We supply drives to builders of canning and food-packing lines, who order them from our web shop.
We need an easy-clean pneumatic cylinder, double-acting and cushioned at both ends, that pushes cans and trays across a conveyor.

1. We expect to sell 20,000 a year.
2. It follows ISO 15552 with a 32 mm bore and 85 mm stroke. That means 179 mm between mounting faces, M6 mounting threads on a 32.5 mm square at both ends and usable to 16 mm deep, and 30 mm d11 centring. The rod thread is M10 x 1.25, 22 mm long.
3. The rod passes through a guard, so its shoulder stands 101 mm ahead of the front mounting face when retracted (the standard 26 mm plus 75 mm).
4. Supply is filtered, unlubricated air at 1.5 to 12 bar, usually 6, through G1/8 ports. At 6 bar we need 434 N of push after friction, and speeds up to 1 m/s.
5. It moves 24 kg at 0.5 m/s or 6 kg at 1 m/s, on the load's own guide. It must stop either load at both ends without a knock, at any supply pressure, and users must be able to adjust this from outside.
6. A pusher plate may also hang on the rod's tip with 25 N sideways.
7. Our stock magnetic switches clamp on a dovetail rib 4.2 mm wide at its crest, 3.4 mm at its foot and 4.5 mm high. They need 2.8 mT.
8. Ports, adjusters and switches must be reachable from one side.
9. It is hosed and foamed daily, at -20 to +80 °C. No exposed gap may be out of a brush's reach, and water on the rod must not be drawn in.
10. It fits a space 50 mm wide and 60 mm high, without fittings and switches, and weighs at most 0.9 kg.
11. It travels by parcel. Dirt must stay out of the air openings, and customers must be able to unpack it without tools.

# The design

**What air and load ask of it**

1. *Force.* The bore has 804 mm², so 6 bar gives 483 N and 12 bar gives 965 N. If the seals take a tenth, 434 N is left at 6 bar. A 12 mm rod leaves 691 mm² for the return, or 415 N before friction.
2. *Energy.* Both loads carry 3 J (½ × 24 × 0.5² and ½ × 6 × 1²). The air keeps pushing while they stop, so the worst stop is at 12 bar.
3. *Side load.* The 25 N acts furthest out with the rod extended, when the tip is 208 mm ahead of the front face.

**A body that can be rinsed**

4. *Profile barrel, not tie rods.* M6 tie rods on the 32.5 mm square would pass a 36.4 mm tube with a gap of 1.8 mm (23.0 − 3 − 18.2), too narrow to brush. I take an extruded 6063-T6 barrel with the screw holes inside four corner lobes. Open waists between the lobes show the round wall. The top is flat and carries the switch rib.
5. *Wall.* It is 2.2 mm at the waists and 1.3 mm at the end counterbores. Trapped cushion air may reach about 25 bar, which gives 2.5 × 16.9 / 1.3 = 33 MPa there. That is low for this alloy, which bears about 70 MPa in fatigue.
6. *One thread position, two jobs.* The standard puts the mounting threads where the cap screws want to be, and a lobe has only 6.45 mm from hole centre to outside. A second M6 doesn't fit. So each cap screw has a long head with an M6 thread inside. Mounting loads then go through steel into the barrel. On an end face that isn't bolted to anything, water could stand in the 0.75 mm gap round each head and in its open socket and thread, so four soft plugs close them flush with the face. They come fitted at the rear. Whoever bolts that face prises them out with a small screwdriver and pushes them into the front one.
7. *Die-cast caps.* Milled from bar, a front cap would start as 45.4 × 45.4 × 52 mm, or 0.29 kg, for a piece of about 0.09 kg. With 40,000 caps a year, a die with a cored cavity is the better way. Port and needle sit at the same place in both caps, so both are tapped alike.

**Stopping 3 J in 18 mm**

8. *Air cushions, not buffers alone.* A rubber ring that gives 1 mm would need 3 kN on average for 3 J. Instead, a 22 mm boss on each side of the piston enters a lip in the cap and shuts the wide way out. The lip's edge lies 2.3 mm short of the stop and the boss has a 1.5 mm lead, which leaves 18 mm of cushion.
9. *Pressure.* The trapped air works on 618 mm² (32 mm bore less 15.4 mm boss). At 6 bar its mean is (483 × 0.018 + 3) / 0.018 / 618 = 1.05 MPa. At 12 bar it is 1.8 MPa. I estimate peaks of 16 and 25 bar.
10. *One ring for seal and stop.* The polyurethane ring carries the lip and a 2 mm buffer flange. The cap's ribs and spigot bear it from behind on about 150 mm², so 965 N gives 6.4 MPa. On the return stroke the lip lifts and lets supply air through.
11. *Adjustment.* Trapped air leaves through a 1.8 mm hole, a cast duct and a needle. The needle has three turns of M4 x 0.5 and an outside hexagon, because a socket would hold dirt. A threaded sleeve keeps it from being screwed out. Water could stand in the 0.1 mm gap round the stem, so a soft wiper fills the well above the sleeve. Its rim bites into the well's thread and its lip closes on the stem, which makes the needle turn more stiffly.

**A rod that reaches 208 mm**

12. *Bearings.* An acetal bush in the nose and an acetal band on the piston are 129 mm apart retracted, but only 44 mm extended. There, 25 N gives 25 × 211 / 44 = 120 N on the band and 145 N on the bush, or 0.8 MPa over 12 × 15 mm.
13. *Rod.* Bending is 25 × 211 / 168 mm³ = 31 MPa. The tip sags about 0.5 mm by bending and 0.7 mm by bearing play. A much longer bush would steady it, but would meet the front boss, which stops 3.3 mm away.
14. *Piston joint.* The piston seats on the end of a 10.5 mm journal and is clamped by a sleeve nut on an M8 x 1 stud. 7 N m gives 7 / (0.18 × 0.008) = 4.9 kN, five times the thrust at 12 bar. The nut hides inside the rear boss, so it takes no length.

**Air in, wash water out**

15. *Nose.* From outside come a polyethylene scraper, a snap ring, a washer, a rod seal and the bush. The seal's thrust at 12 bar is 1.2 × 201 mm² = 241 N. Ring and washer bear it, so the scraper need not. A fluorocarbon ring presses the scraper's lip onto the rod as it wears.
16. *Cap joints.* An O-ring sits in a counterbore of the barrel, since the cap's spigot is only 1.25 mm thick and can't take a groove. Outside it, metal meets metal.
17. *Sensing.* A bonded NdFeB ring lies under the piston's wear band. I estimate 5.5 mT beside the rib and 3.6 mT on its crest.

**How each piece is made**

- Barrel: extrusion with its bore drawn to size, sawn, ends machined, anodised. Everything along its length must be one constant section.
- Caps: A380 die castings with draft on cavity, duct and screw holes; spigot, centring and seal seats are turned, ports tapped.
- Cap screws (304) and piston nut (C10C): cold-headed, then drilled or tapped.
- Rod (316), piston (6061-T6), needles and sleeves (304): turned. The rod's running face is ground.
- Cushion, piston and rod seals, needle wipers and screw plugs (TPU), bosses and wear band (acetal), scraper (HDPE), port covers (LDPE): injection-moulded, with parting lines off the sealing edges.
- Bought: bush, washer, snap ring, magnet, rod nut, O-rings, label.

There is no cable. Two hoses go to the G1/8 ports.

**Assembly and service**

1. Fit each cap with cushion seal, O-ring, needle, sleeve and wiper.
2. Fill the nose: bush, rod seal, washer, snap ring, scraper, preload ring.
3. Fit magnet, band and two seals to the piston, and an O-ring to each boss.
4. Push the rod into the nose stud first, so that no lip meets the flats or the M10 thread. Add front boss, O-ring, piston, rear boss and nut.
5. Slide this into the barrel, whose 33.4 mm lead-in takes the 32.7 mm seal lips, and put in the four front screws.
6. Fit the rear cap with its four screws, and tighten all eight to 4 N m.
7. Add rod nut, label, screw plugs and port covers.

For service, prise out the screw plugs; the four rear screws free the rear cap; the front four free the piston and rod. Thread locker must be renewed.

**Check against the brief**

- Volume of 20,000: met by processes with lasting tools.
- ISO interfaces: met, with 94 + 85 = 179 mm between faces, M6 on 32.5 mm and M10 x 1.25 over 22 mm. The rear centring is cast larger and turned to 29.9 mm, within the 29.805 to 29.935 mm of d11. As cast, its draft would take it down to 29.81 mm and leave almost no scatter to spare, so the cut on each rear cap is worth it. The mounting thread runs from 4.5 to 18 mm below the face, so screws must reach past the first 4.5 mm.
- Rod shoulder at 101 mm: met (26 + 75).
- 434 N at 6 bar: to be tested without a pusher plate, as it rests on 10% friction, without margin. With a 25 N plate it is missed by estimate: with the rod extended, the plate puts 265 N on bush and band, which at a friction of 0.1 would leave 408 N. The seal lips' squeeze must be cut until all friction stays within 48 N.
- 1.5 bar start and 1 m/s: to be tested.
- Stopping 3 J: missed at 12 bar. At 6 bar there is room, which is to be tested. At 12 bar the estimated 25 bar peak lies within the 24 to 28 bar at which the lip may turn inside out, so there is no sure margin, and less when hot. Trials have to show how thick the lip must be to hold at 12 bar and 80 °C; being stiffer, it may let in less air for a start at 1.5 bar. The model doesn't have this thicker lip yet. At 1.5 bar the trapped air starts thinner; whether 18 mm is then enough has yet to be worked out.
- 25 N at the tip: met for strength (31 MPa, where 316 yields at about 205), with about 1.2 mm of sag. The bush's wear at 0.8 MPa and 1 m/s is to be tested. Dry acetal bears only about 0.1 MPa·m/s continuously, so we must ask the buyer for the stroke rate, and may need another bush material.
- Switches: the rib has the given widths and height, but its 0.8 mm radii at the foot are to be tested with the switches' claws. The field of 2.8 mT is to be tested too.
- Access from one side: met, all on top.
- Cleaning: to be tested. Wipers and plugs close the gaps at the needles and at open screw heads. On diameter, the plugs are moulded with 0.2 mm of squeeze, and the wipers with 0.2 mm on the stem and 0.1 mm in the well's thread. From 20 to -20 °C, TPU shrinks by about 0.06 mm over a plug's 10 mm (0.00015 × 40 × 10) and 0.05 mm over a wiper's 9 mm, so new ones stay tight at nominal size. Moulding scatter can use up the 0.05 mm left in the well, so the wiper's rim must grow. Whether they still seal after foam and 80 °C, and whether water creeps past them under the hose, or into the cap joints, is to be tested. Anodising stands only about pH 4 to 9, so the buyer must also name the foam.
- Water on the rod and -20 to +80 °C: to be tested.
- Space: met, 45.4 mm wide (of 50) and 51.4 mm high (of 60) with a needle fully open.
- Mass: estimated at 0.78 kg, to be weighed.
- Parcel: port covers push in by thumb and pull out by a tab, so unpacking is met. Their 10.8 mm collars span the ports' 10.3 mm mouths and keep dirt out while they stay in. The needles stand 0.7 mm above the rib as set, so a drop test is needed, for the covers' hold too.

design.py (build123d, millimetres) builds the pieces and their assembly, and ends with product, the parts list, where each made piece names the folder of its shop programs. Its other words: bodies: what moves as one, the first standing still; joins: how the copies of a body hold; joints: a tree, each at 0 in the pose drawn; holds_by: the pair that keeps a setting, or hand, or load; loose: taken away before the rest moves; flexible: thin and springy; stops: copies that meet at the end of a range; order: each copy with the way it comes from, and how far; show: about six seconds of the product at work; stands: false if it is held, hung or bolted down; mounted: what a wall, door or bench holds; part_of: the larger machine; yearly: how many are made in a year; spec: the ratings, loads, sizes and flows of such a product; drives: what moves each axis; tools: tool points with their payload.

FILE: design.py
"""Easy-clean pneumatic cylinder to ISO 15552: 32 bore, 85 stroke, double-acting, cushioned at both ends."""
import functools
import math

from build123d import *


# ---- Main sizes
bore, stroke = 32, 85
body_length = 94 + stroke           # ISO 15552: between the mounting faces
cap_length = 28
barrel_length = body_length - 2 * cap_length
screw_square = 32.5                 # ISO 15552: TG
work_bar, most_bar = 6, 12

# ---- Profile of barrel and caps: a flat top, four lobes and three waists
side, belly_d = 45, 36.4
waist_apex = 9.3                    # where the 45 degree flanks of a waist would meet
crease_r, barrel_edge_r, cap_edge_r = 1, 1.5, 3
rail_top, rail_neck, rail_height, rail_root_r, rail_tip_r = 4.2, 3.4, 4.5, 0.8, 0.4
void_from, void_to, void_wall, void_r = 3, 11.2, 2.1, 0.8     # two hollows under the flat top
barrel_lead, barrel_tap_depth = 1.2, 16                       # lead-in for the seals, M6 in each lobe
cap_ring, ring_seat_d, ring_seat_depth = (31, 1.2), 33.8, 1.7 # a counterbore at each end squeezes the cap's O-ring 20 % onto the spigot
m6, m6_core, m6_blank = 6, 5, 5.35
lead_in = 0.3                       # chamfer at the mouths of tapped holes and seats

# ---- Caps, pressure die-cast: z runs from the mounting face toward the barrel, y is up
cap_proud, cap_draft, cap_face_r = 0.2, 0.9, 0.8
pad_top, pad_width, pad_from, pad_r = 22.9, 31, 6.3, 2.5      # pad_top holds at the joint face: the pad falls with the draft, as the top does
pilot_d, front_pilot = 29.9, 10                               # ISO 15552: B 30 d11
rear_pilot = 4                                                # ISO 15552: VA, cast larger and turned to d11
dish_d, dish_depth, dish_r = 25, 3, 2                         # evens out the rear cap's floor, and drains
nose_d, nose_length, nose_step, nose_edge_r, nose_draft = 28, 18, 1, 0.8, 1.7
nose_blend_r, pilot_root_r, pilot_edge_r = 1.5, 0.4, 0.5
spigot_d, spigot_length, spigot_lead = 31.9, 6, 0.6
cavity_d, cavity_floor, cavity_draft = 28.8, 2.5, 1           # the cushion cavity cores the block out to walls of 4 at the waists
ribs, rib_pitch, rib_from = 6, 45, 135                        # they bear the cushion seal, and leave the port's way free
rib_wall, rib_tips_d, rib_tip_r, rib_root_r = 2.2, 17.4, 0.8, 1.6
floor_r, bush_hub_d = 0.8, 19.4                               # in the front cap the ribs run down to a hub round the bush
hollow_x, hollow_y, hollow_size, hollow_depth, hollow_draft = 5.8, 19.2, (8, 3.4), 8, 3.5     # cores the top out behind the needle
seat_d, seat_depth, seat_lead = 29.4, 5, 0.4                  # cushion seal's seat
seat_groove_d, seat_groove_at, seat_groove_w = 30.1, 2.5, 1.5 # for the seal's barb
head_hole_d, head_hole_draft = 10, 1                          # cast to size
head_seat, shank_hole_d, shank_hole_draft = 22, 6.4, 2        # ISO 273, fine
port_x, port_z = -5.25, 19.5
port_d, port_pitch, port_core = 9.728, 0.907, 8.8             # ISO 228: G1/8
port_thread, port_depth = 12, 13.6                            # tapped through into the cavity: 9 of thread, where ISO 16030 asks 7.4
spot_d, spot_depth = 15, 0.4                                  # ISO 16030: the spot face for a fitting's seal
needle_x, needle_z = 5.7, 13
sleeve_m, sleeve_pitch, well_depth = 9, 0.5, 1.4              # the sleeve lies at the bottom of a shallow well
sleeve_core, sleeve_tapped = 8.5, 5.9
needle_m, needle_pitch, needle_core, needle_tapped = 4, 0.5, 3.5, 12.6
valve_seat_depth, orifice_d, orifice_depth = 13.9, 1.8, 18
duct_d, duct_y, duct_end, duct_draft = 3.6, 10.8, 13.6, 1.5   # cored in a rib of its own, from the seal's seat to the needle
duct_wall = 1.5

# ---- In the nose, from its tip: scraper, snap ring, washer, rod seal and bush. Ring and washer bear the seal's thrust, 240 N at 12 bar.
scraper_d, scraper_length, scraper_sunk = 22, 4.8, 0.2
scraper_groove_d, scraper_groove_w, barb_length = 22.7, 1.5, 1.45                # the scraper's barb snaps into it
scraper_wall, scraper_grip, scraper_press = 1.1, 0.2, 0.2     # on diameter: the press in the nose seals there, and closes the lip to 0.4 under the rod
scraper_draft, scraper_skirt_d, scraper_r = 0.6, 19.2, 0.4
preload_ring, preload_groove_w, preload_depth = (14, 2), 1.6, 2.4
ring_land, ring_groove_d, ring_groove_w = 1.2, 20.8, 1.1      # for the snap ring
ring_ramp = 1.1                                               # leads the rod seal's lip out of that groove at 20 degrees
ring_width, ring_thickness, ring_gap = 1.75, 1, 4
washer_id, washer_od, washer_thickness = 13, 19.9, 2          # ISO 7092 for M12
rod_seal_d, rod_seal_length, rod_seal_room = 20, 4, 4.5
bush_d, bush_length, bush_flange_d, bush_flange = 14, 15, 19.8, 1
bush_bore, bush_press = 12.04, 0.08                           # its bore once it is pressed in
scraper_floor = -nose_length + scraper_sunk + scraper_length
ring_at = scraper_floor + ring_land
washer_at = ring_at + ring_thickness
rod_seal_at = washer_at + washer_thickness
bush_at = rod_seal_at + rod_seal_room
housing_floor = bush_at + bush_flange
hub_top = bush_at + bush_length

# ---- Rod
rod_d, rod_play = 12, 0.05
rod_out = 26 + 75                   # ISO 15552: WH, and the extra length of this version
rod_m, rod_pitch, rod_thread = 10, 1.25, 22                   # ISO 15552: KK M10 x 1.25; cut, as the lathe has no thread-rolling head
rod_relief_d, rod_relief_w = 8.3, 1.3
flats_af, flats_length, flats_angle = 10, 6, 45
rod_point, rod_point_r = 1.5, 1
nut_af, nut_height, nut_angle = 16, 5, 49                     # ISO 4035
nut_mouth_d, nut_corner_r = 11, 1
journal_d, journal_length, journal_play = 10.5, 6, 0.03       # centres the piston, whose seat bears on its end
shoulder_d, shoulder_lead = 11.3, 0.9                         # lead-in for scraper and rod seal, which go on from this end
rod_ring, rod_groove_d, rod_groove_w, rod_groove_at = (8.5, 1), 8.9, 1.3, 2.9
stud_m, stud_pitch, stud_end, stud_thread = 8, 1, 26, 13
stud_relief_d, stud_relief_w = 7.4, 1.5

# ---- Piston
piston_length, piston_d, piston_rim, stud_hole_d = 22, 31.3, 2.5, 8.2
seal_root_d, seal_groove_w, seal_length = 24, 3.6, 3.25
band_root_d, band_groove_w, band_width, band_play, band_gap = 29, 5.3, 5, 0.2, 2
magnet_od, magnet_id, magnet_width, magnet_gap, magnet_groove_w = 28.5, 21, 3, 1, 3.2
boss_d, boss_length, boss_foot, boss_draft, boss_play = 16, 22, 4, 0.55, 0.1
boss_bore, collar_bore, boss_collar = 12.15, 10.6, 1.5        # the collar is shut in between the piston and the shoulder of rod or nut
boss_ring, boss_pilot_d, boss_pilot = (14, 1), 14.4, 1.4
lip_squeeze = 0.35                  # the lips of piston and rod seals are moulded this far into what they seal on

# ---- Piston nut: a sleeve inside the rear boss. 7 N m against the rod's flats give 4.9 kN, or 160 MPa on the piston's seats
piston_nut_length, piston_nut_af, piston_nut_socket = 16, 8.1, 4.5               # ISO 2936: 8 key

# ---- Cushion seals
cushion_lip_d, cushion_lip_at = 15.3, 4.7                     # it lifts off the boss to let the supply in
cushion_lip_root, cushion_lip_wall = 0.85, 0.6                # stout at the root, against being turned inside out by the trapped air
heel_bore, heel, pocket_d = 17.4, 2, 19.8                     # pressed in, the heel stays 0.5 clear of the boss
bead_squeeze, bead_width, bead_lead, bead_play = 0.3, 0.7, 1.2, 0.1              # a barb round it seals on the groove's floor, and hooks behind its wall
buffer, buffer_d, buffer_bore = 2, 31.2, 20.6                 # ribs and spigot bear it
nipple_press, nipple_length, bypass_d = 0.3, 2.2, 1.8         # a hollow nipple plugs into the cap's duct, leads the cushion's air to it, and clocks the seal
seal_pocket_size, seal_pocket_depth = (7, 2), 4.4             # core its back out between the cap's ribs; it is solid over the wide gap at the port
air_notches, air_notch_w, air_notch_depth = 4, 3, 0.8         # let air under the resting piston

# ---- Cap screws, with the M6 mounting thread of ISO 15552 inside
head_d, socket_af = 8.5, 6.1                                  # ISO 4762: the socket for a 6 key of ISO 2936
head_length, shank_length, shank_neck = 21.5, 19, 1.5
flange_d, flange_height = 8.7, 1.5                            # bears on the floor of the cast pocket, clear of its drafted wall
socket_depth, mount_thread, mount_drill = 4, 17.5, 19         # ISO 15552: BG 16, and the tap's lead

# ---- Screw plugs, for an end face that isn't bolted to anything
screw_plug_press, screw_plug_skirt, screw_plug_web = 0.2, 3, 0.4                 # the press is on diameter
screw_plug_hub_d, screw_plug_hub = 5.8, 2                     # stands in the screw's socket

# ---- Cushion needles: z is 0 at the pad's greatest height
hex_af, hex_from, needle_top, stem_d = 4, 1.8, 4.8, 5
needle_open, needle_lift = 0.5, 1                             # as set: off its seat, and short of the sleeve's lip
needle_play, needle_head, needle_thread = 0.1, 2.7, 3.4       # shut, its thread ends three pitches short of the tap's tip
needle_ring, needle_groove_d, needle_groove_w = (4, 1.2), 4.1, 1.6               # stretched 2.5 % and squeezed 20 %
needle_relief_d, needle_relief_w = 3.3, 0.9
pin_d, tip_d, needle_taper = 2.4, 1, 0.25
needle_overrun = 0.4                # the cone seats first, in a wide-drilled orifice too; past that, the head lands on the cap and takes a heavy hand

# ---- Needle sleeves: the needle's O-ring runs in the bore, and the lip keeps the needle from being screwed out
gland_d, sleeve_lip, sleeve_lip_d = 6, 1, 5.2
sleeve_thread, sleeve_pilot_d = 3.2, 8.3
notch_w, notch_depth, notch_from = 1.5, 0.8, 3.3              # for a pin spanner
sleeve_height = sleeve_lip + needle_lift + needle_head + needle_open + needle_overrun
sleeve_floor = well_depth + sleeve_height

# ---- Needle wipers: they fill the wells above the sleeves
wiper_press, wiper_bore = 0.1, 6                              # the rim bites into the well's thread
wiper_lip_d, wiper_lip = 4.8, 0.3                             # closes on the stem

# ---- Port covers
cover_d, cover_wall = 16, 0.85
tab_width, tab_length, window_width, window_end = 11.5, 20.5, 6, 20
flap_angle, flap_bend_r, flap_length, flap_r = 45, 1.8, 2.5, 1.5                 # the tab's end slopes up, for a fingernail to get under
plug_d, plug_bore, plug_mouth_r = 8.5, 6.7, 1.2
plug_length, plug_ribs, rib_length, rib_r = 5, 6, 3.2, 0.6
plug_collar_d = 10.8                # seats on the port's spot face
ribs_d = 9.1                        # they bite 0.15 into the crests of the G1/8 thread, so that a thumb seats them

# ---- Label
label_length, label_height, label_film, label_end = 38, 13.5, 0.1, 4

# ---- Places along the cylinder, with the rod retracted
axis_z = side / 2 + cap_proud
spigot_end = cap_length + spigot_length
seat_floor = spigot_end - seat_depth
well_mouth = (cap_length - needle_z) * math.tan(math.radians(cap_draft))         # what the pad has fallen at the needle
piston_x = body_length - spigot_end - buffer - piston_length
collar_room = boss_collar + boss_play
shoulder_x = piston_x + boss_foot - collar_room
rod_length = rod_out + shoulder_x   # between its two shoulders
corners = [(x * screw_square / 2, y * screw_square / 2) for x, y in ((-1, 1), (1, 1), (1, -1), (-1, -1))]


def slope(degrees):
    return math.tan(math.radians(degrees))


def half_section(points):
    """The half section of a round piece, from (diameter, z) corners; a third number rounds a corner."""
    with BuildSketch(Plane.XZ) as sketch:
        with BuildLine():
            Polyline([(d / 2, z) for d, z, *_ in points], close=True)
        make_face()
        for d, z, r in [point for point in points if len(point) == 3]:
            fillet(sketch.vertices().sort_by_distance((d / 2, z, 0))[0], r)
    return sketch.sketch


def groove(d, start, width):
    """The half section of a groove in a shaft, down to diameter d."""
    return half_section([(d, start), (d + 20, start), (d + 20, start + width), (d, start + width)])


def flat_ring(outer, inner, thickness, gap=0):
    """A ring about the origin, split on +x if it has a gap."""
    with BuildPart() as ring:
        Cylinder(outer / 2, thickness)
        Cylinder(inner / 2, thickness, mode=Mode.SUBTRACT)
        if gap:
            Box(outer, gap, thickness, align=(Align.MIN, Align.CENTER, Align.CENTER), mode=Mode.SUBTRACT)
    return ring.part


def lobed_profile(proud, edge_r):
    """The outline that barrel and caps share."""
    half, apex = side / 2 + proud, waist_apex + proud * math.sqrt(2)
    with BuildSketch() as sketch:
        RectangleRounded(2 * half, 2 * half, half - screw_square / 2)
        with PolarLocations(0, 3, start_angle=180, angular_range=270):
            Polygon((apex, 0), (apex + half, -half), (apex + half, half), align=None, mode=Mode.SUBTRACT)
        Circle(belly_d / 2 + proud)
        fillet([v for v in sketch.vertices() if abs(min(abs(v.X), abs(v.Y)) - (half - apex)) < 0.01], edge_r)
        fillet([v for v in sketch.vertices() if abs(math.hypot(v.X, v.Y) - belly_d / 2 - proud) < 0.01 and min(abs(v.X), abs(v.Y)) > 1], crease_r)
    return sketch.sketch


def barrel_section():
    """The extruded section without its round holes."""
    top, crest = side / 2, side / 2 + rail_height
    with BuildSketch() as voids:
        with Locations(*[(way * (void_from + void_to) / 2, (top - void_wall) / 2) for way in (-1, 1)]):
            Rectangle(void_to - void_from, top - void_wall)
        Circle(belly_d / 2, mode=Mode.SUBTRACT)
        fillet(voids.vertices(), void_r)
    outline = lobed_profile(0, barrel_edge_r)
    with BuildSketch() as sketch:
        add(outline)
        Polygon((-rail_neck / 2, top), (rail_neck / 2, top), (rail_top / 2, crest), (-rail_top / 2, crest), align=None)
        fillet([v for v in sketch.vertices() if abs(v.Y - top) < 0.01 and abs(v.X) < rail_top], rail_root_r)
        fillet(sketch.vertices().group_by(Axis.Y)[-1], rail_tip_r)
        add(voids.sketch, mode=Mode.SUBTRACT)
    return sketch.sketch


def barrel_mouth():
    """Either end of the bore: the seat of the cap's O-ring, then the lead-in for the piston's seals."""
    return [(ring_seat_d + 2 * lead_in * slope(30), 0), (ring_seat_d, lead_in), (ring_seat_d, ring_seat_depth),
            (bore + 2 * barrel_lead * slope(30), ring_seat_depth), (bore, ring_seat_depth + barrel_lead)]


def make_barrel():
    mouth = barrel_mouth()
    with BuildPart() as barrel:
        extrude(barrel_section(), barrel_length)
        revolve(half_section([(0, 0), *mouth, *[(d, barrel_length - z) for d, z in mouth[::-1]], (0, barrel_length)]), Axis.Z, mode=Mode.SUBTRACT)
        for end in (Plane.XY.reverse(), Plane.XY.offset(barrel_length)):
            with Locations(end), Locations(*corners):
                Hole(m6_core / 2, barrel_length)
                CounterSinkHole(m6 / 2, m6 / 2 + lead_in, barrel_tap_depth, 60)
    return barrel.part


def pad_outline():
    """The flat on top of a cap that carries port and needle."""
    with BuildSketch(Plane((0, pad_top, cap_length), x_dir=(1, 0, 0), z_dir=(0, -1, slope(cap_draft)))) as sketch:
        Trapezoid(pad_width, cap_length - pad_from, 90 - cap_draft, rotation=180, align=(Align.CENTER, Align.MIN))
        fillet(sketch.vertices().sort_by(Axis.Y)[:2], pad_r)
    return sketch.sketch


@functools.cache
def cap_block():
    """The drafted block of either cap, as the die forms it."""
    outline = lobed_profile(cap_proud, cap_edge_r)
    with BuildPart() as block:
        extrude(outline, cap_length)
        draft(block.faces().filter_by(Plane.XY, reverse=True), Plane.XY.offset(cap_length), -cap_draft)
        fillet(block.faces().sort_by(Axis.Z)[0].edges(), cap_face_r)
        extrude(pad_outline(), 2, dir=(0, -1, 0))
    return block.part


def spigot_outline():
    return [(spigot_d - 2 * spigot_lead * slope(30), spigot_end), (spigot_d, spigot_end - spigot_lead), (spigot_d, cap_length)]


def seat_outline():
    return [(seat_d + 2 * seat_lead * slope(30), spigot_end), (seat_d, spigot_end - seat_lead), (seat_d, seat_floor)]


def tapered(d, start, end, angle):
    """Two corners of a drafted boss or core that narrows from start to end."""
    return [(d, start), (d - 2 * abs(end - start) * slope(angle), end)]


def about_axis(points):
    """The half section between an outline and the axis."""
    return half_section([(0, points[0][1]), *points, (0, points[-1][1])])


def drafted(outline, top, floor, angle, tip_r=0):
    """A core that narrows from its outline at z = top down to z = floor."""
    with BuildPart() as core:
        with BuildSketch(Plane.XY.offset(top)):
            add(outline)
        extrude(amount=floor - top)
        draft(core.faces().filter_by(Plane.XY, reverse=True), Plane.XY.offset(top), -angle)
        if tip_r:
            fillet(core.edges().group_by(Axis.Z)[0], tip_r)
    return core.part


def cavity_section():
    """The cushion cavity at the floor of the seal's seat, with six ribs and the duct's."""
    with BuildSketch() as sketch:
        Circle(cavity_d / 2)
        with PolarLocations(rib_tips_d / 2, ribs, rib_from, ribs * rib_pitch):
            RectangleRounded(cavity_d / 2, rib_wall, rib_tip_r, align=(Align.MIN, Align.CENTER), mode=Mode.SUBTRACT)
        with Locations((needle_x, duct_y)):
            Circle(duct_d / 2 + duct_wall, mode=Mode.SUBTRACT)
        fillet([v for v in sketch.vertices() if abs(math.hypot(v.X, v.Y) - cavity_d / 2) < 0.01], rib_root_r)
    return sketch.sketch


@functools.cache
def rear_cavity():
    return drafted(cavity_section(), seat_floor, cavity_floor, cavity_draft, floor_r)


@functools.cache
def front_cavity():
    """Round the bush's hub it runs on as a ring of pockets between the ribs."""
    upper = drafted(cavity_section(), seat_floor, hub_top, cavity_draft)
    with BuildSketch() as pockets:
        add(Pos(0, 0, -hub_top) * upper.faces().sort_by(Axis.Z)[0])
        Circle(bush_hub_d / 2, mode=Mode.SUBTRACT)
        fillet([v for v in pockets.vertices() if abs(math.hypot(v.X, v.Y) - bush_hub_d / 2) < 0.01], floor_r + 0.3)
    return upper + [drafted(pocket, hub_top, cavity_floor, cavity_draft, floor_r) for pocket in pockets.faces()]


def top_hollow():
    with BuildSketch() as sketch:
        with Locations((hollow_x, hollow_y)):
            SlotOverall(*hollow_size)
    return drafted(sketch.sketch, cap_length, cap_length - hollow_depth, hollow_draft, floor_r)


screw_hole = tapered(head_hole_d, 0, head_seat, head_hole_draft) + tapered(shank_hole_d, head_seat, cap_length, -shank_hole_draft)
duct = tapered(duct_d, seat_floor, duct_end, duct_draft)


def nose_outline():
    """The front cap's nose, from its tip to the centring diameter."""
    root = nose_d + 2 * (nose_length - front_pilot - nose_step) * slope(nose_draft)
    return [(nose_d, -nose_length), (root, -front_pilot - nose_step, nose_blend_r), (pilot_d, -front_pilot, nose_blend_r), (pilot_d, 0)]


def nose_bore_outline():
    """The scraper's seat and the rod seal's housing, from the nose's tip inward."""
    return [(scraper_d + 0.6, -nose_length), (scraper_d, -nose_length + 0.3), (scraper_d, scraper_floor),
            (rod_seal_d + 0.8, scraper_floor), (rod_seal_d, scraper_floor + 0.6), (rod_seal_d, housing_floor),
            (bush_d + 0.8, housing_floor), (bush_d, housing_floor + 0.6)]


nose_grooves = [(scraper_groove_d, scraper_floor - scraper_groove_w, scraper_groove_w), (ring_groove_d, ring_at, ring_groove_w)]
ramp_outline = [(ring_groove_d, ring_at + ring_groove_w), (rod_seal_d, ring_at + ring_groove_w + ring_ramp)]
duct_angle = math.degrees(math.atan2(duct_y, needle_x))


def cap(outside, edge_r, cavity):
    """A cap from the half section of its outer boss, the radius on that, and its cushion cavity."""
    block, hollow = cap_block(), top_hollow()
    top = Plane((0, pad_top, 0), x_dir=(1, 0, 0), z_dir=(0, 1, 0))
    with BuildPart() as part:
        add(block)
        revolve(about_axis(outside), Axis.Z)
        fillet(part.faces().sort_by(Axis.Z)[0].edges(), edge_r)
        fillet([e for e in part.edges().filter_by(GeomType.CIRCLE) if abs(e.radius - pilot_d / 2) < 0.01 and abs(e.arc_center.Z) < 0.01], pilot_root_r)
        revolve(about_axis(spigot_outline()), Axis.Z)
        revolve(about_axis(seat_outline()), Axis.Z, mode=Mode.SUBTRACT)
        with Locations((0, 0, seat_floor + seat_groove_at + seat_groove_w / 2)):
            Cylinder(seat_groove_d / 2, seat_groove_w, mode=Mode.SUBTRACT)
        add([cavity, hollow], mode=Mode.SUBTRACT)
        for place, outline in [*((corner, screw_hole) for corner in corners), ((needle_x, duct_y), duct)]:
            revolve(Pos(*place) * about_axis(outline), Axis((*place, 0), (0, 0, 1)), mode=Mode.SUBTRACT)
        with Locations(top), Locations((port_x, -port_z)):
            CounterBoreHole(port_core / 2, spot_d / 2, spot_depth, port_depth)
            CounterSinkHole(port_d / 2, port_d / 2 + lead_in + spot_depth, port_thread, 90)
        with Locations(top), Locations((needle_x, -needle_z)):
            CounterSinkHole(sleeve_m / 2, sleeve_m / 2 + lead_in + well_mouth, sleeve_tapped, 90)
            Hole(sleeve_core / 2, sleeve_floor)
            CounterBoreHole(needle_core / 2, needle_m / 2, needle_tapped, valve_seat_depth)
            Hole(orifice_d / 2, orifice_depth)
    return part.part


def make_front_cap():
    blank = cap(nose_outline(), nose_edge_r, front_cavity())
    with BuildPart() as part:
        add(blank)
        revolve(about_axis([*nose_bore_outline(), (bush_d, hub_top)]), Axis.Z, mode=Mode.SUBTRACT)
        for d, start, width in nose_grooves:
            with Locations((0, 0, start + width / 2)):
                Cylinder(d / 2, width, mode=Mode.SUBTRACT)
        revolve(about_axis(ramp_outline), Axis.Z, mode=Mode.SUBTRACT)
    return part.part


dish = [(dish_d, -rear_pilot), (dish_d - 2 * dish_depth, dish_depth - rear_pilot, dish_r)]


def rear_pilot_outline():
    return [(pilot_d, 0), (pilot_d, -rear_pilot)]


def make_rear_cap():
    blank = cap(rear_pilot_outline(), pilot_edge_r, rear_cavity())
    with BuildPart() as part:
        add(blank)
        revolve(about_axis(dish), Axis.Z, mode=Mode.SUBTRACT)
    return part.part


def socket_outline():
    """Two hexagons, 30 degrees apart."""
    with BuildSketch() as sketch:
        for turn in (0, 30):
            RegularPolygon(socket_af / 2, 6, major_radius=False, rotation=turn)
    return sketch.sketch


def screw_head_outline():
    return [(flange_d - 0.2, 0), (flange_d, 0.1), (flange_d, flange_height), (head_d, flange_height + 1), (head_d, head_length - 0.2), (head_d - 0.4, head_length), (0, head_length)]


def make_cap_screw():
    """Its origin is the face that bears on the cap."""
    socket = Pos(0, 0, head_length) * socket_outline()
    with BuildPart() as screw:
        revolve(half_section([(0, -shank_length), (m6 - 1.4, -shank_length), (m6, -shank_length + 0.7), (m6, -shank_neck), (m6_blank, -shank_neck), (m6_blank, 0),
                              *screw_head_outline()]), Axis.Z)
        extrude(socket, socket_depth, dir=(0, 0, -1), mode=Mode.SUBTRACT)
        with Locations((0, 0, head_length)):
            CounterBoreHole(m6_core / 2, m6 / 2, mount_thread, mount_drill)
    return screw.part


def make_screw_plug():
    """z = 0 on the mounting face: a cup whose skirt enters the gap round a screw's head, and whose hub stands in the socket."""
    inner, hub_end = head_d + 0.4, screw_plug_web + screw_plug_hub
    with BuildPart() as plug:
        revolve(half_section([(0, 0), *tapered(head_hole_d + screw_plug_press, 0, screw_plug_skirt - 0.5, head_hole_draft), (head_hole_d - 0.4, screw_plug_skirt),
                              (inner, screw_plug_skirt), (inner, screw_plug_web), (screw_plug_hub_d, screw_plug_web), (screw_plug_hub_d, hub_end), (0, hub_end)]), Axis.Z)
    return plug.part


def rod_end_outline():
    """z runs from the outer shoulder toward the piston."""
    return [(rod_m - 2, -rod_thread, rod_point_r), (rod_m, -rod_thread + rod_point), (rod_m, 0), (rod_d - rod_play - 0.8, 0), (rod_d - rod_play, 1)]


def rod_stud_outline():
    journal, step, tip = journal_d - journal_play, rod_length + journal_length, rod_length + stud_end
    return [(stud_m - 1.6, tip), (stud_m, tip - 0.8), (stud_m, step), (journal - 0.2, step), (journal, step - 0.2), (journal, rod_length),
            (shoulder_d, rod_length), (rod_d - rod_play, rod_length - shoulder_lead)]


def make_rod():
    with BuildPart() as rod:
        revolve(half_section([(0, -rod_thread), *rod_end_outline(), *rod_stud_outline()[::-1], (0, rod_length + stud_end)]), Axis.Z)
        revolve(groove(rod_relief_d, -rod_relief_w, rod_relief_w), Axis.Z, mode=Mode.SUBTRACT)
        revolve(groove(rod_groove_d, rod_length + rod_groove_at, rod_groove_w), Axis.Z, mode=Mode.SUBTRACT)
        revolve(groove(stud_relief_d, rod_length + journal_length, stud_relief_w), Axis.Z, mode=Mode.SUBTRACT)
        with Locations(*[(way * (flats_af + rod_d) / 2, 0, 0) for way in (-1, 1)]):
            Box(rod_d, rod_d, flats_length, align=(Align.CENTER, Align.CENTER, Align.MIN), mode=Mode.SUBTRACT)
    return rod.part


journal_floor = boss_foot - collar_room + journal_length
piston_edge = [(piston_d - 1, 0), (piston_d, 0.5)]
boss_recess = [(boss_d + 0.7, 0), (boss_d, 0.8), (boss_d, boss_foot)]
journal_seat = [(journal_d + 0.6, boss_foot), (journal_d, boss_foot + 0.7), (journal_d, journal_floor)]
piston_grooves = [(seal_root_d, piston_rim, seal_groove_w), (band_root_d, (piston_length - band_groove_w) / 2, band_groove_w),
                  (magnet_id, (piston_length - magnet_groove_w) / 2, magnet_groove_w), (seal_root_d, piston_length - piston_rim - seal_groove_w, seal_groove_w)]


def from_rear(points):
    """The same outline at the piston's other face."""
    return [(d, piston_length - z) for d, z in points]


def make_piston():
    hole = [*boss_recess, *journal_seat, (stud_hole_d, journal_floor), (stud_hole_d, piston_length - boss_foot), *from_rear(boss_recess)[::-1]]
    with BuildPart() as piston:
        revolve(half_section(piston_edge + from_rear(piston_edge)[::-1] + hole[::-1]), Axis.Z)
        for size in piston_grooves:
            revolve(groove(*size), Axis.Z, mode=Mode.SUBTRACT)
    return piston.part


def piston_nut_outline():
    """z = 0 on the face that bears on the piston; its step shuts in the rear boss as the rod's shoulder does the front one."""
    outer = rod_d - rod_play
    return [(journal_d - 0.2, 0), (journal_d, 0.1), (journal_d, collar_room), (outer - 0.4, collar_room), (outer, collar_room + 0.3), (outer, piston_nut_length - 0.3), (outer - 0.6, piston_nut_length)]


def make_piston_nut():
    with BuildPart() as nut:
        revolve(half_section([(stud_m, 0), *piston_nut_outline(), (stud_m, piston_nut_length)]), Axis.Z)
        with BuildSketch(Plane.XY.offset(piston_nut_length)):
            RegularPolygon(piston_nut_af / 2, 6, major_radius=False)
        extrude(amount=-piston_nut_socket, mode=Mode.SUBTRACT)
    return nut.part


def boss_outline():
    """The foot stands in the piston, whose face is z = 0. An O-ring on its pilot keeps the cushion's air out of its bore."""
    narrow, foot = 2 * (boss_length + boss_foot - boss_collar) * slope(boss_draft), boss_d - boss_play
    return [(collar_bore, -boss_foot), (boss_pilot_d - 0.4, -boss_foot), (boss_pilot_d, 0.25 - boss_foot), (boss_pilot_d, boss_pilot - boss_foot, 0.4), (foot, boss_pilot - boss_foot),
            (foot - narrow, boss_length - 1.5), (foot - narrow - 1.4, boss_length), (boss_bore + narrow, boss_length), (boss_bore, boss_collar - boss_foot, 0.4), (collar_bore, boss_collar - boss_foot)]


def make_cushion_boss():
    with BuildPart() as boss:
        revolve(half_section(boss_outline()), Axis.Z)
    return boss.part


def make_wear_band():
    return flat_ring(bore - band_play, band_root_d, band_width, band_gap)


def cup_outline(inner, outer, length):
    """A U-cup between two diameters: heel at z = 0, lips toward the pressure."""
    reach, middle, crest = 2 * lip_squeeze, (inner + outer) / 2, length - 0.5
    return [(inner + 0.3, 0), (outer - 0.3, 0), (outer - 0.2, 1.2), (outer + reach, crest), (outer, length), (outer - 1.2, length), (middle + 0.9, 1.5),
            (middle - 0.9, 1.5), (inner + 1.2, length), (inner, length), (inner - reach, crest), (inner + 0.2, 1.2)]


def make_piston_seal():
    with BuildPart() as seal:
        revolve(half_section(cup_outline(seal_root_d, bore, seal_length)), Axis.Z)
    return seal.part


def make_rod_seal():
    with BuildPart() as seal:
        revolve(half_section(cup_outline(rod_d, rod_seal_d, rod_seal_length)), Axis.Z)
    return seal.part


def cushion_seal_outline():
    """z = 0 on the floor of its seat. The long, thin lip points at the piston: trapped air presses it shut, and supply air lifts it."""
    top, tip, hook = seat_depth + buffer, cushion_lip_at + 0.5, seat_groove_at + seat_groove_w - bead_play
    body_d, bead_d = seat_d - 0.1, seat_groove_d + 2 * bead_squeeze
    return [(heel_bore + 0.6, 0), (seat_d - 0.6, 0), (body_d, 0.6),
            (body_d, hook - bead_width - bead_lead), (bead_d, hook - bead_width), (bead_d, hook), (body_d, hook), (body_d, seat_depth),
            (buffer_d, seat_depth), (buffer_d - 0.2, top), (buffer_bore, top), (pocket_d, heel), (heel_bore + 2 * cushion_lip_root - 0.2, heel),
            (cushion_lip_d + 2 * cushion_lip_wall - 0.2, tip), (cushion_lip_d + 0.3, tip), (cushion_lip_d, cushion_lip_at), (heel_bore, heel - 0.3)]


def make_cushion_seal():
    top, plug = seat_depth + buffer, duct_d + nipple_press
    nipple = Pos(needle_x, duct_y) * about_axis([(plug, 0), (plug - 0.1, 0.6 - nipple_length), (plug - 0.8, -nipple_length)])
    with BuildPart() as seal:
        revolve(half_section(cushion_seal_outline()), Axis.Z)
        revolve(nipple, Axis((needle_x, duct_y, 0), (0, 0, 1)))
        with Locations((needle_x, duct_y, top)):
            Hole(bypass_d / 2)
        with BuildSketch():
            with PolarLocations((pocket_d + seat_d) / 4, ribs, rib_from + rib_pitch / 2, ribs * rib_pitch):
                SlotOverall(*seal_pocket_size, rotation=90)
        extrude(amount=seal_pocket_depth, taper=1, mode=Mode.SUBTRACT)
        with Locations((0, 0, top)), PolarLocations((pocket_d + buffer_d) / 4, air_notches, duct_angle):
            Box((buffer_d - pocket_d) / 2 + 2, air_notch_w, 2 * air_notch_depth, mode=Mode.SUBTRACT)
    return seal.part


def scraper_outside():
    """z = 0 on the floor of its seat: a barbed skirt, and a band that is pressed into the nose and seals there."""
    barb_d, tight = scraper_groove_d - 0.1, scraper_d + scraper_press
    return [(scraper_d - 0.4, 0), (barb_d, barb_length - 0.4), (barb_d, barb_length), *tapered(tight, barb_length, scraper_length - 0.4, scraper_draft), (scraper_d - 0.05, scraper_length)]


def scraper_inside():
    """The hollow of the skirt, and the lip."""
    under, lip = scraper_length - preload_depth - scraper_wall, rod_d - rod_play - scraper_grip
    return [(scraper_skirt_d, 0), (scraper_skirt_d, under, scraper_r), (rod_d + 0.6, under), (rod_d + 0.4, under + scraper_wall), (lip, scraper_length - 0.6), (lip, scraper_length)]


def make_scraper():
    """The preload ring in its face groove keeps the lip on the rod as it wears."""
    with BuildPart() as scraper:
        revolve(half_section(scraper_outside() + scraper_inside()[::-1]), Axis.Z)
        with BuildSketch(Plane.XY.offset(scraper_length)):
            Circle((sum(preload_ring) + preload_groove_w) / 2)
            Circle((sum(preload_ring) - preload_groove_w) / 2, mode=Mode.SUBTRACT)
        extrude(amount=-preload_depth, mode=Mode.SUBTRACT)
        fillet(scraper.faces().filter_by(Plane.XY).filter_by_position(Axis.Z, scraper_length - preload_depth - 0.01, scraper_length - 1).edges(), scraper_r)
    return scraper.part


needle_head_top = -well_depth - sleeve_lip - needle_lift
needle_groove_top = needle_head_top - (needle_head - needle_groove_w) / 2
needle_thread_top = needle_head_top - needle_head - needle_relief_w
needle_cone_top = -valve_seat_depth + needle_open + (pin_d - orifice_d) / 2 / needle_taper
needle_tip = needle_cone_top - (pin_d - tip_d) / 2 / needle_taper
hex_corners = hex_af / math.cos(math.radians(30))


def needle_point_outline():
    head, under, thread_end = gland_d - needle_play, needle_head_top - needle_head, needle_thread_top - needle_thread
    return [(tip_d, needle_tip), (pin_d, needle_cone_top), (pin_d, thread_end), (needle_m - 0.7, thread_end), (needle_m, thread_end + 0.35),
            (needle_m, under), (head - 0.3, under), (head, under + 0.15), (head, needle_head_top)]


def needle_stem_outline():
    return [(hex_af - 0.2, needle_top), (stem_d, needle_top - 0.6), (stem_d, needle_head_top)]


def make_needle():
    with BuildPart() as needle:
        revolve(half_section([(0, needle_tip), *needle_point_outline(), *needle_stem_outline()[::-1], (0, needle_top)]), Axis.Z)
        revolve(groove(needle_relief_d, needle_thread_top, needle_relief_w), Axis.Z, mode=Mode.SUBTRACT)
        revolve(groove(needle_groove_d, needle_groove_top - needle_groove_w, needle_groove_w), Axis.Z, mode=Mode.SUBTRACT)
        with BuildSketch(Plane.XY.offset(hex_from)):
            Circle(stem_d)
            RegularPolygon(hex_corners / 2, 6, mode=Mode.SUBTRACT)
        extrude(amount=needle_top, mode=Mode.SUBTRACT)
    return needle.part


def sleeve_outline():
    """z = 0 at its top, the bottom of the well."""
    return [(sleeve_pilot_d - 0.4, -sleeve_height), (sleeve_pilot_d, 0.2 - sleeve_height), (sleeve_pilot_d, -sleeve_thread),
            (sleeve_m, 0.35 - sleeve_thread), (sleeve_m, 0)]


def gland_outline():
    return [(gland_d + 0.5, -sleeve_height), (gland_d, 0.45 - sleeve_height), (gland_d, -sleeve_lip)]


def make_sleeve():
    with BuildPart() as sleeve:
        revolve(half_section([*sleeve_outline(), (sleeve_lip_d, 0), (sleeve_lip_d, -sleeve_lip), *gland_outline()[::-1]]), Axis.Z)
        with BuildSketch():
            with PolarLocations(notch_from + sleeve_m / 4, 2):
                SlotOverall(sleeve_m / 2, notch_w)
        extrude(amount=-notch_depth, mode=Mode.SUBTRACT)
    return sleeve.part


def make_needle_wiper():
    """z = 0 on the sleeve. It fills the well up to the pad, mouth chamfer and all."""
    top, rim = well_depth - well_mouth - 0.1, sleeve_m + wiper_press
    with BuildPart() as wiper:
        revolve(half_section([(wiper_bore, 0), (rim - 0.6, 0), (rim, 0.3), (rim, top - lead_in + 0.1), (rim + 2 * lead_in - 0.2, top),
                              (wiper_lip_d, top), (wiper_lip_d, top - wiper_lip)]), Axis.Z)
    return wiper.part


def cover_outline():
    """Disc and looped tab; x points at the needle."""
    with BuildSketch() as sketch:
        Rectangle(tab_length, tab_width, align=(Align.MIN, Align.CENTER))
        Rectangle(window_end, window_width, align=(Align.MIN, Align.CENTER), mode=Mode.SUBTRACT)
        Circle(cover_d / 2)
        fillet([v for v in sketch.vertices() if abs(abs(v.Y) - tab_width / 2) < 0.01 and v.X < cover_d / 2], 4)
    return sketch.sketch


flap_bend = Axis((tab_length, 0, flap_bend_r), (0, -1, 0))
flap_plane = Plane(Pos(flap_bend.position) * Rot(0, -flap_angle, 0) * Pos(0, 0, -flap_bend_r))   # its underside, from the end of the bend


def make_port_cover():
    narrow = 2 * plug_length * slope(1)
    with BuildPart() as cover:
        extrude(cover_outline(), cover_wall)
        revolve(cover.faces().sort_by(Axis.X)[-1], flap_bend, flap_angle)
        with BuildSketch(flap_plane) as flap:
            Rectangle(flap_length, tab_width, align=(Align.MIN, Align.CENTER))
            fillet(flap.vertices().group_by(Axis.X)[-1], flap_r)
        extrude(amount=cover_wall)
        revolve(half_section([(0, 0), (plug_collar_d + 4 * spot_depth, 0), (plug_collar_d, -spot_depth), (plug_d, -spot_depth, 0.25),
                              (plug_d - narrow, -plug_length + 0.5), (plug_d - narrow - 0.8, -plug_length), (0, -plug_length)]), Axis.Z)
        with BuildSketch():
            with PolarLocations(ribs_d / 2 - rib_r, plug_ribs):
                Circle(rib_r)
        extrude(amount=-rib_length)
        revolve(half_section([(plug_d + 0.1, -rib_length), (ribs_d + 0.2, -rib_length), (ribs_d + 0.2, -rib_length / 2)]), Axis.Z, mode=Mode.SUBTRACT)   # the ribs' lead-in
        revolve(half_section([(0, cover_wall), (plug_bore, cover_wall), (plug_bore - narrow, cover_wall - plug_length), (0, cover_wall - plug_length)]), Axis.Z, mode=Mode.SUBTRACT)
        fillet(cover.faces().filter_by(Plane.XY).sort_by(Axis.Z)[1].edges(), 0.4)
        fillet([e for e in cover.edges().filter_by(GeomType.CIRCLE) if abs(e.radius - plug_bore / 2) < 0.001], plug_mouth_r)
    return cover.part


# ---- Bought pieces
def make_o_ring(size):
    with BuildPart() as ring:
        Torus((size[0] + size[1]) / 2, size[1] / 2)
    return ring.part


def make_rod_bush():
    """z = 0 on the flange's outer face."""
    outer = bush_d + bush_press
    with BuildPart() as bush:
        revolve(half_section([(bush_bore + 0.6, 0), (bush_flange_d, 0), (bush_flange_d, bush_flange), (outer, bush_flange), (outer, bush_length - 0.6),
                              (outer - 0.5, bush_length), (bush_bore, bush_length), (bush_bore, 0.4)]), Axis.Z)
    return bush.part


def make_washer():
    return flat_ring(washer_od, washer_id, washer_thickness)


def make_snap_ring():
    return flat_ring(ring_groove_d, ring_groove_d - 2 * ring_width, ring_thickness, ring_gap)


def make_magnet():
    return flat_ring(magnet_od, magnet_id, magnet_width, magnet_gap)


def make_nut():
    face = [(rod_m, (nut_mouth_d - rod_m) / 2), (nut_mouth_d, 0), (nut_af - 0.2, 0), (nut_af + 3.8, 2 * slope(30))]
    with BuildPart() as nut:
        revolve(half_section(face + [(d, nut_height - z) for d, z in face[::-1]]), Axis.Z)
        with BuildSketch() as hexagon:
            RegularPolygon(nut_af / 2, 6, major_radius=False)
            fillet(hexagon.vertices(), nut_corner_r)
        extrude(amount=nut_height, mode=Mode.INTERSECT)
    return nut.part


def make_label():
    with BuildPart() as label:
        with BuildSketch(Plane.YZ):
            RectangleRounded(label_height, label_length, 1)
        extrude(amount=-belly_d)
        Cylinder(belly_d / 2 + label_film, label_length, mode=Mode.INTERSECT)
        Cylinder(belly_d / 2, label_length, mode=Mode.SUBTRACT)
    return label.part


def along(x, way=1):
    """On the cylinder's axis at x, with the piece's y up and its z toward the rear (way = 1) or the front (-1)."""
    return Location(Plane((x, 0, axis_z), x_dir=(0, way, 0), z_dir=(way, 0, 0)))

cap_places = [along(0), along(body_length, -1)]
port_places = [Pos((place * Pos(port_x, pad_top, port_z)).position) for place in cap_places]
needle_places = [Pos((place * Pos(needle_x, pad_top, needle_z)).position) for place in cap_places]
tab_angle = math.degrees(math.atan2(needle_x - port_x, needle_z - port_z))
piston_middle = piston_x + piston_length / 2
piston_ends = [along(piston_x, -1), along(piston_x + piston_length)]

if __name__ == "__main__":
    cap_screw, needle, sleeve, cover = make_cap_screw(), make_needle(), make_sleeve(), make_port_cover()
    boss, piston_seal, cushion_seal = make_cushion_boss(), make_piston_seal(), make_cushion_seal()
    cap_o_ring, needle_o_ring, boss_o_ring = make_o_ring(cap_ring), make_o_ring(needle_ring), make_o_ring(boss_ring)
    needle_wiper, screw_plug = make_needle_wiper(), make_screw_plug()
    assembly = Compound(children=[
        along(cap_length) * make_barrel(),  # Barrel-1
        cap_places[0] * make_front_cap(),  # Front cap-1
        cap_places[1] * make_rear_cap(),  # Rear cap-1
        *[place * Pos(x, y, head_seat) * Rot(180, 0, 0) * cap_screw for place in cap_places for x, y in corners],  # Cap screw
        *[place * Pos(0, 0, cap_length + ring_seat_depth / 2) * cap_o_ring for place in cap_places],  # Cap O-ring
        *[place * Pos(0, 0, seat_floor) * cushion_seal for place in cap_places],  # Cushion seal
        along(bush_at) * make_rod_bush(),  # Rod bush-1
        along(rod_seal_at) * make_rod_seal(),  # Rod seal-1
        along(washer_at + washer_thickness / 2) * make_washer(),  # Backing washer-1
        along(ring_at + ring_thickness / 2) * make_snap_ring(),  # Snap ring-1
        along(scraper_floor, -1) * make_scraper(),  # Scraper-1
        along(scraper_floor - scraper_length + preload_depth / 2) * make_o_ring(preload_ring),  # Preload ring-1
        along(-rod_out) * Rot(0, 0, flats_angle) * make_rod(),  # Piston rod-1
        along(-rod_out - nut_height) * Rot(0, 0, nut_angle) * make_nut(),  # Rod nut-1
        along(shoulder_x + rod_groove_at + rod_groove_w / 2) * make_o_ring(rod_ring),  # Rod O-ring-1
        along(piston_x) * make_piston(),  # Piston-1
        along(piston_x + piston_length - boss_foot) * make_piston_nut(),  # Piston nut-1
        along(piston_middle) * Rot(0, 0, -90) * make_magnet(),  # Magnet ring-1
        along(piston_middle) * make_wear_band(),  # Wear band-1
        *[end * Pos(0, 0, -piston_rim - seal_groove_w) * piston_seal for end in piston_ends],  # Piston seal
        *[end * boss for end in piston_ends],  # Cushion boss
        *[end * Pos(0, 0, boss_pilot - boss_ring[1] / 2 - 0.1 - boss_foot) * boss_o_ring for end in piston_ends],  # Boss O-ring
        *[place * needle for place in needle_places],  # Cushion needle
        *[place * Pos(0, 0, needle_groove_top - needle_groove_w / 2) * needle_o_ring for place in needle_places],  # Needle O-ring
        *[place * Pos(0, 0, -well_depth) * Rot(0, 0, tab_angle + 90) * sleeve for place in needle_places],  # Needle sleeve
        *[place * Pos(0, 0, -well_depth) * needle_wiper for place in needle_places],  # Needle wiper
        *[cap_places[1] * Pos(x, y, 0) * screw_plug for x, y in corners],  # Screw plug
        *[place * Rot(0, 0, tab_angle + turn) * cover for place, turn in zip(port_places, (0, 180))],  # Port cover
        along(cap_length + barrel_length - label_end - label_length / 2) * make_label(),  # Label-1
    ])


def thread(male, d, pitch, start, end):
    return {"male": male, "d": d, "pitch": pitch, "from": list(start), "to": list(end)}


def copies(name, first, last):
    return [f"{name}-{k}" for k in range(first, last + 1)]


def o_ring(size, finish="black rubber"):
    return {"bought": f"ORING {size[0]}x{size[1]}", "material": "rubber NBR", "finish": finish}


def cap_steps(name, k, inward):
    """Seals, needle, sleeve and wiper go into a cap before it meets the barrel."""
    return [{"put": [f"{name}-1"]},
            {"put": [f"Cushion seal-{k}"], "from": inward, "travel": 10},
            {"put": [f"Cap O-ring-{k}"], "from": inward, "travel": 10},
            {"put": [f"@needle {k}"], "from": up, "travel": 20},
            {"put": [f"Needle sleeve-{k}"], "from": up, "travel": 12},
            {"put": [f"Needle wiper-{k}"], "from": up, "travel": 12}]


up, front, rear = [0, 0, 1], [-1, 0, 0], [1, 0, 0]
cap_threads = [thread(False, port_d, port_pitch, (port_x, pad_top - spot_depth, port_z), (port_x, pad_top - port_thread, port_z)),
               thread(False, needle_m, needle_pitch, (needle_x, pad_top - sleeve_floor, needle_z), (needle_x, pad_top - needle_tapped, needle_z)),
               thread(False, sleeve_m, sleeve_pitch, (needle_x, pad_top - well_mouth, needle_z), (needle_x, pad_top - sleeve_tapped, needle_z))]
push_area = math.pi * bore ** 2 / 4  # 483 N at 6 bar; less the rod, 415 N back
efficiency = 0.9                    # the seals take a tenth of the force
push = round(efficiency * push_area * work_bar / 10)
ends = [("front", "Front cap-1", 1), ("rear", "Rear cap-1", 2)]
needle_range = [-360 * needle_open / needle_pitch, 360 * needle_lift / needle_pitch]
rod_tip = [-rod_out - rod_thread, 0, axis_z]
ducts = [list((place * Pos(needle_x, duct_y, head_seat)).position) for place in cap_places]
port_mouths = [list((place * Pos(0, 0, -plug_length - 2)).position) for place in port_places]

# Supply: compressed air, 1.5 to 12 bar, from the machine's 5/2 valve to the two G1/8 ports. There is no electric part:
# the piston's magnet works switches that the user clamps on the rail.
product = {
    "name": "Easy-clean pneumatic cylinder, ISO 15552, 32 x 85",
    "yearly": 20000,
    "pieces": {
        "Barrel": {"folder": "barrel", "material": "aluminium 6063-T6", "finish": "#dedee0 anodised aluminium",
                   "threads": [thread(False, m6, 1, (x, y, a), (x, y, b)) for x, y in corners for a, b in ((0, barrel_tap_depth), (barrel_length, barrel_length - barrel_tap_depth))]},
        "Front cap": {"folder": "front_cap", "material": "aluminium A380", "finish": "#c3c5d0 paint", "threads": cap_threads},
        "Rear cap": {"folder": "rear_cap", "material": "aluminium A380", "finish": "#c3c5d0 paint", "threads": cap_threads},
        "Cap screw": {"folder": "cap_screw", "material": "stainless steel 304", "finish": "stainless steel",
                      "threads": [thread(True, m6, 1, (0, 0, -shank_length), (0, 0, -shank_neck)), thread(False, m6, 1, (0, 0, head_length - socket_depth), (0, 0, head_length - mount_thread))]},
        "Piston rod": {"folder": "piston_rod", "material": "stainless steel 316", "finish": "stainless steel",
                       "threads": [thread(True, rod_m, rod_pitch, (0, 0, -rod_thread), (0, 0, -rod_relief_w)),
                                   thread(True, stud_m, stud_pitch, (0, 0, rod_length + stud_end), (0, 0, rod_length + stud_end - stud_thread))]},
        "Piston": {"folder": "piston", "material": "aluminium 6061-T6", "finish": "aluminium"},
        "Piston nut": {"folder": "piston_nut", "material": "cold-heading steel C10C", "finish": "zinc steel",
                       "threads": [thread(False, stud_m, stud_pitch, (0, 0, 0), (0, 0, piston_nut_length - piston_nut_socket))]},
        "Cushion boss": {"folder": "cushion_boss", "material": "acetal (POM)", "finish": "white plastic"},
        "Wear band": {"folder": "wear_band", "material": "acetal (POM)", "finish": "dark grey plastic", "flexible": True},
        "Piston seal": {"folder": "piston_seal", "material": "TPU", "finish": "#2f8f83 plastic"},
        "Cushion seal": {"folder": "cushion_seal", "material": "TPU", "finish": "#2f8f83 plastic"},
        "Rod seal": {"folder": "rod_seal", "material": "TPU", "finish": "#2f8f83 plastic"},
        "Scraper": {"folder": "scraper", "material": "HDPE", "finish": "#7f8b9e plastic", "flexible": True},
        "Rod bush": {"bought": "flanged polymer bush 12 x 14 x 15, flange 20 x 1, ISO 3547 sizes", "material": "acetal (POM)", "finish": "white plastic"},
        "Backing washer": {"bought": "small washer ISO 7092 13 x 20 x 2, A2", "material": "stainless steel 304", "finish": "stainless steel"},
        "Snap ring": {"bought": "snap ring for a 20 bore, 1.75 x 1, stainless", "material": "stainless spring steel 301", "finish": "stainless steel", "flexible": True},
        "Cushion needle": {"folder": "cushion_needle", "material": "stainless steel 304", "finish": "stainless steel",
                           "threads": [thread(True, needle_m, needle_pitch, (0, 0, needle_thread_top - needle_thread), (0, 0, needle_thread_top))]},
        "Needle sleeve": {"folder": "needle_sleeve", "material": "stainless steel 304", "finish": "stainless steel",
                          "threads": [thread(True, sleeve_m, sleeve_pitch, (0, 0, -sleeve_thread), (0, 0, 0))]},
        "Needle wiper": {"folder": "needle_wiper", "material": "TPU", "finish": "#2f8f83 plastic"},
        "Screw plug": {"folder": "screw_plug", "material": "TPU", "finish": "#2f8f83 plastic"},
        "Port cover": {"folder": "port_cover", "material": "LDPE", "finish": "#f2f2f7 plastic"},   # milky and translucent
        "Rod nut": {"bought": "ISO4035 M10x1.25", "material": "stainless steel 304", "finish": "stainless steel"},
        # 5.5 mT in a switch beside the rail and 3.6 mT on its crest, where such switches need 2.8
        "Magnet ring": {"bought": "split flexible ring magnet 28.5 x 21 x 3, NdFeB bonded in NBR, Br 0.6 T, magnetised axially", "material": "rubber NBR", "finish": "black rubber", "grams": 4.7},
        "Cap O-ring": o_ring(cap_ring),
        "Rod O-ring": o_ring(rod_ring),
        "Boss O-ring": o_ring(boss_ring),
        "Needle O-ring": o_ring(needle_ring),
        "Preload ring": {**o_ring(preload_ring, "#4b3c78 rubber"), "material": "rubber FKM"},
        "Label": {"bought": "self-adhesive polyester label 38 x 13.5", "material": "PET", "finish": "#e6e6e8 plastic"},
    },
    "bodies": {
        "cylinder": ["Barrel-1"],
        "rod": ["Piston rod-1", "Rod nut-1", "Rod O-ring-1", "Piston-1", "Piston nut-1", "Magnet ring-1", *copies("Cushion boss", 1, 2), *copies("Boss O-ring", 1, 2)],
        "piston rings": ["Wear band-1", *copies("Piston seal", 1, 2)],
        **{f"{end} needle": [f"Cushion needle-{k}", f"Needle O-ring-{k}"] for end, _, k in ends},
        **{f"{end} cover": [f"Port cover-{k}"] for end, _, k in ends},
    },
    "joins": [
        ["Rod bush-1", "Front cap-1", "press"],   # its flange is shut in behind the rod seal as well
        ["Snap ring-1", "Front cap-1", "snap"],
        ["Scraper-1", "Front cap-1", "snap"],
        ["Piston nut-1", "Piston rod-1", "glue"],   # anaerobic adhesive in the thread, at 7 N m
        ["Preload ring-1", "Scraper-1", "press"],
        ["Label-1", "Barrel-1", "glue"],
        *[[f"Cushion seal-{k}", name, "snap"] for _, name, k in ends],
        *[[f"Needle sleeve-{k}", name, "glue"] for _, name, k in ends],   # anaerobic sealant locks and seals its thread
        *[[f"Needle wiper-{k}", name, "press"] for _, name, k in ends],
        *[[plug, "Rear cap-1", "press"] for plug in copies("Screw plug", 1, 4)],
        *[[screw, "Barrel-1", "glue"] for screw in copies("Cap screw", 1, 8)],   # medium thread locker, at 4 N m
    ],
    "joints": [
        {"name": "stroke", "type": "slide", "on": "cylinder", "moves": "piston rings", "at": [piston_middle, 0, axis_z], "axis": front, "range": [0, stroke]},
        {"name": "rod spin", "type": "hinge", "on": "piston rings", "moves": "rod", "at": [piston_middle, 0, axis_z], "axis": front, "holds_by": ["Piston seal-1", "Piston-1"]},
        *[{"name": f"{end} cushion", "type": "screw", "on": "cylinder", "moves": f"{end} needle", "at": list(place.position), "axis": up, "pitch": needle_pitch,
           "range": needle_range, "holds_by": [f"Needle O-ring-{k}", f"Needle sleeve-{k}"]} for (end, _, k), place in zip(ends, needle_places)],
        *[{"name": f"{end} cover", "type": "slide", "on": "cylinder", "moves": f"{end} cover", "at": list(place.position), "axis": up, "range": [0, 15], "loose": True}
          for (end, _, _), place in zip(ends, port_places)],
    ],
    "stops": [
        {"joint": "stroke", "at": 0, "between": ["Piston-1", "Cushion seal-2"]},
        {"joint": "stroke", "at": stroke, "between": ["Piston-1", "Cushion seal-1"]},
        *[{"joint": f"{end} cushion", "at": needle_range[0], "between": [f"Cushion needle-{k}", name]} for end, name, k in ends],
        *[{"joint": f"{end} cushion", "at": needle_range[1], "between": [f"Cushion needle-{k}", f"Needle sleeve-{k}"]} for end, _, k in ends],
    ],
    "drives": [{"joint": "stroke", "by": ["Barrel-1", "Piston seal-2"], "rated": push,
                "peak": round(efficiency * push_area * most_bar / 10), "speed": 1000}],
    # the load is 240 N along the rod and has a guide of its own. The air cushions stop about 3 J: 24 kg from 0.5 m/s, or 6 kg from the top speed;
    # the buffers take the 0.4 J that may be left
    "tools": [{"on": "Piston rod-1", "at": rod_tip, "payload_kg": 24}],
    "order": [
        *[{"group": f"needle {k}", "steps": [{"put": [f"Cushion needle-{k}"]}, {"put": [f"Needle O-ring-{k}"], "from": [0, 0, -1], "travel": 12}]} for _, _, k in ends],
        {"group": "front cap", "steps": [
            *cap_steps("Front cap", 1, rear),
            {"put": ["Rod bush-1"], "from": front, "travel": 32},
            {"put": ["Rod seal-1"], "from": front, "travel": 16},
            {"put": ["Backing washer-1"], "from": front, "travel": 12},
            {"put": ["Snap ring-1"], "from": front, "travel": 10},
            {"put": ["Scraper-1"], "from": front, "travel": 8},
            {"put": ["Preload ring-1"], "from": front, "travel": 5}]},
        {"group": "rear cap", "steps": cap_steps("Rear cap", 2, front)},
        {"group": "piston", "steps": [
            {"put": ["Piston-1"]},
            {"put": ["Magnet ring-1"], "from": rear, "travel": 18},
            {"put": ["Wear band-1"], "from": rear, "travel": 18},
            {"put": ["Piston seal-1"], "from": front, "travel": 10},
            {"put": ["Piston seal-2"], "from": rear, "travel": 10}]},
        *[{"group": f"boss {k}", "steps": [{"put": [f"Cushion boss-{k}"]}, {"put": [f"Boss O-ring-{k}"], "from": way, "travel": 5}]} for k, way in ((1, rear), (2, front))],
        # Seals, bush, rod and bore get food-grade grease (NSF H1). The rod enters the nose with its stud first, so that no lip meets the flats or the M10 thread.
        {"group": "rod", "steps": [
            {"put": ["@front cap"]},
            {"put": ["Piston rod-1"], "from": front, "travel": 170},
            {"put": ["@boss 1"], "from": rear, "travel": 55},
            {"put": ["Rod O-ring-1"], "from": rear, "travel": 28},
            {"put": ["@piston"], "from": rear, "travel": 32},
            {"put": ["@boss 2"], "from": rear, "travel": 15},
            {"put": ["Piston nut-1"], "from": rear, "travel": 30}]},
        {"put": ["Barrel-1"]},
        {"put": ["@rod"], "from": front, "travel": 140},
        {"put": copies("Cap screw", 1, 4), "from": front, "travel": 45},
        {"put": ["@rear cap"], "from": rear, "travel": 30},
        {"put": copies("Cap screw", 5, 8), "from": rear, "travel": 45},
        {"put": ["Rod nut-1"], "from": front, "travel": 25},
        {"put": ["Label-1"], "from": [0, -1, 0], "travel": 10},
        {"put": copies("Screw plug", 1, 4), "from": rear, "travel": 10},
        {"put": copies("Port cover", 1, 2), "from": up, "travel": 12},
    ],
    "show": [
        {"move": {"front cover": 15, "rear cover": 15}, "seconds": 0.6},
        {"move": {"front cushion": 360, "rear cushion": 360}, "seconds": 0.8},
        {"move": {"stroke": stroke - 18}, "seconds": 0.6},
        {"move": {"stroke": stroke}, "seconds": 0.5},
        {"move": {"rod spin": 90}, "seconds": 0.6},
        {"move": {"stroke": 18}, "seconds": 0.6},
        {"move": {"stroke": 0}, "seconds": 0.5},
        {"move": {"stroke": stroke}, "seconds": 0.9},
        {"move": {"stroke": 0, "rod spin": 0}, "seconds": 0.9},
    ],
    "stands": False,
    "mounted": ["Front cap-1", "Rear cap-1"],   # by either face or both, with M6 screws into the hollow cap screws; the plugs go into a face that stays open
    "part_of": "canning line",
    "spec": {
        "size": [rod_thread + rod_out + body_length + rear_pilot, None, None],
        "grams": 780,
        "mates": [["Front cap-1", "G1/8"], ["Rear cap-1", "G1/8"], ["Piston rod-1", "M10x1.25"], ["Cap screw-1", "M6"]],
        "flows": [{"of": "air", "bar": most_bar, "in": port_mouths[0], "out": [body_length / 2, 0, axis_z + bore / 3], "open": {"stroke": 0}, "bore": 5},
                  {"of": "air", "bar": most_bar, "in": port_mouths[1], "out": [body_length / 2, 0, axis_z + bore / 3], "open": {"stroke": stroke}, "bore": 5},
                  *[{"of": "air", "bar": most_bar, "in": ducts[k - 1], "out": port_mouths[k - 1],   # the cushions, with the boss in its seal
                     "open": {"stroke": at, f"{end} cushion": needle_range[1]}, "shut": {"stroke": at, f"{end} cushion": needle_range[0]}} for (end, _, k), at in zip(ends, (stroke, 0))]],
        "work": [{"drive": "stroke", "by": "fluid", "out": "stroke", "travel": stroke, "newtons": push, "rated": round(push_area * work_bar / 10)}],
        "loads": [{"in": "Barrel-1", "bar": most_bar},
                  {"on": "Piston rod-1", "newtons": round(push_area * most_bar / 10), "way": rear, "at": rod_tip},
                  {"on": "Piston rod-1", "newtons": 25, "way": [0, 0, -1], "at": rod_tip}],   # a pusher plate that hangs on the rod
    },
}
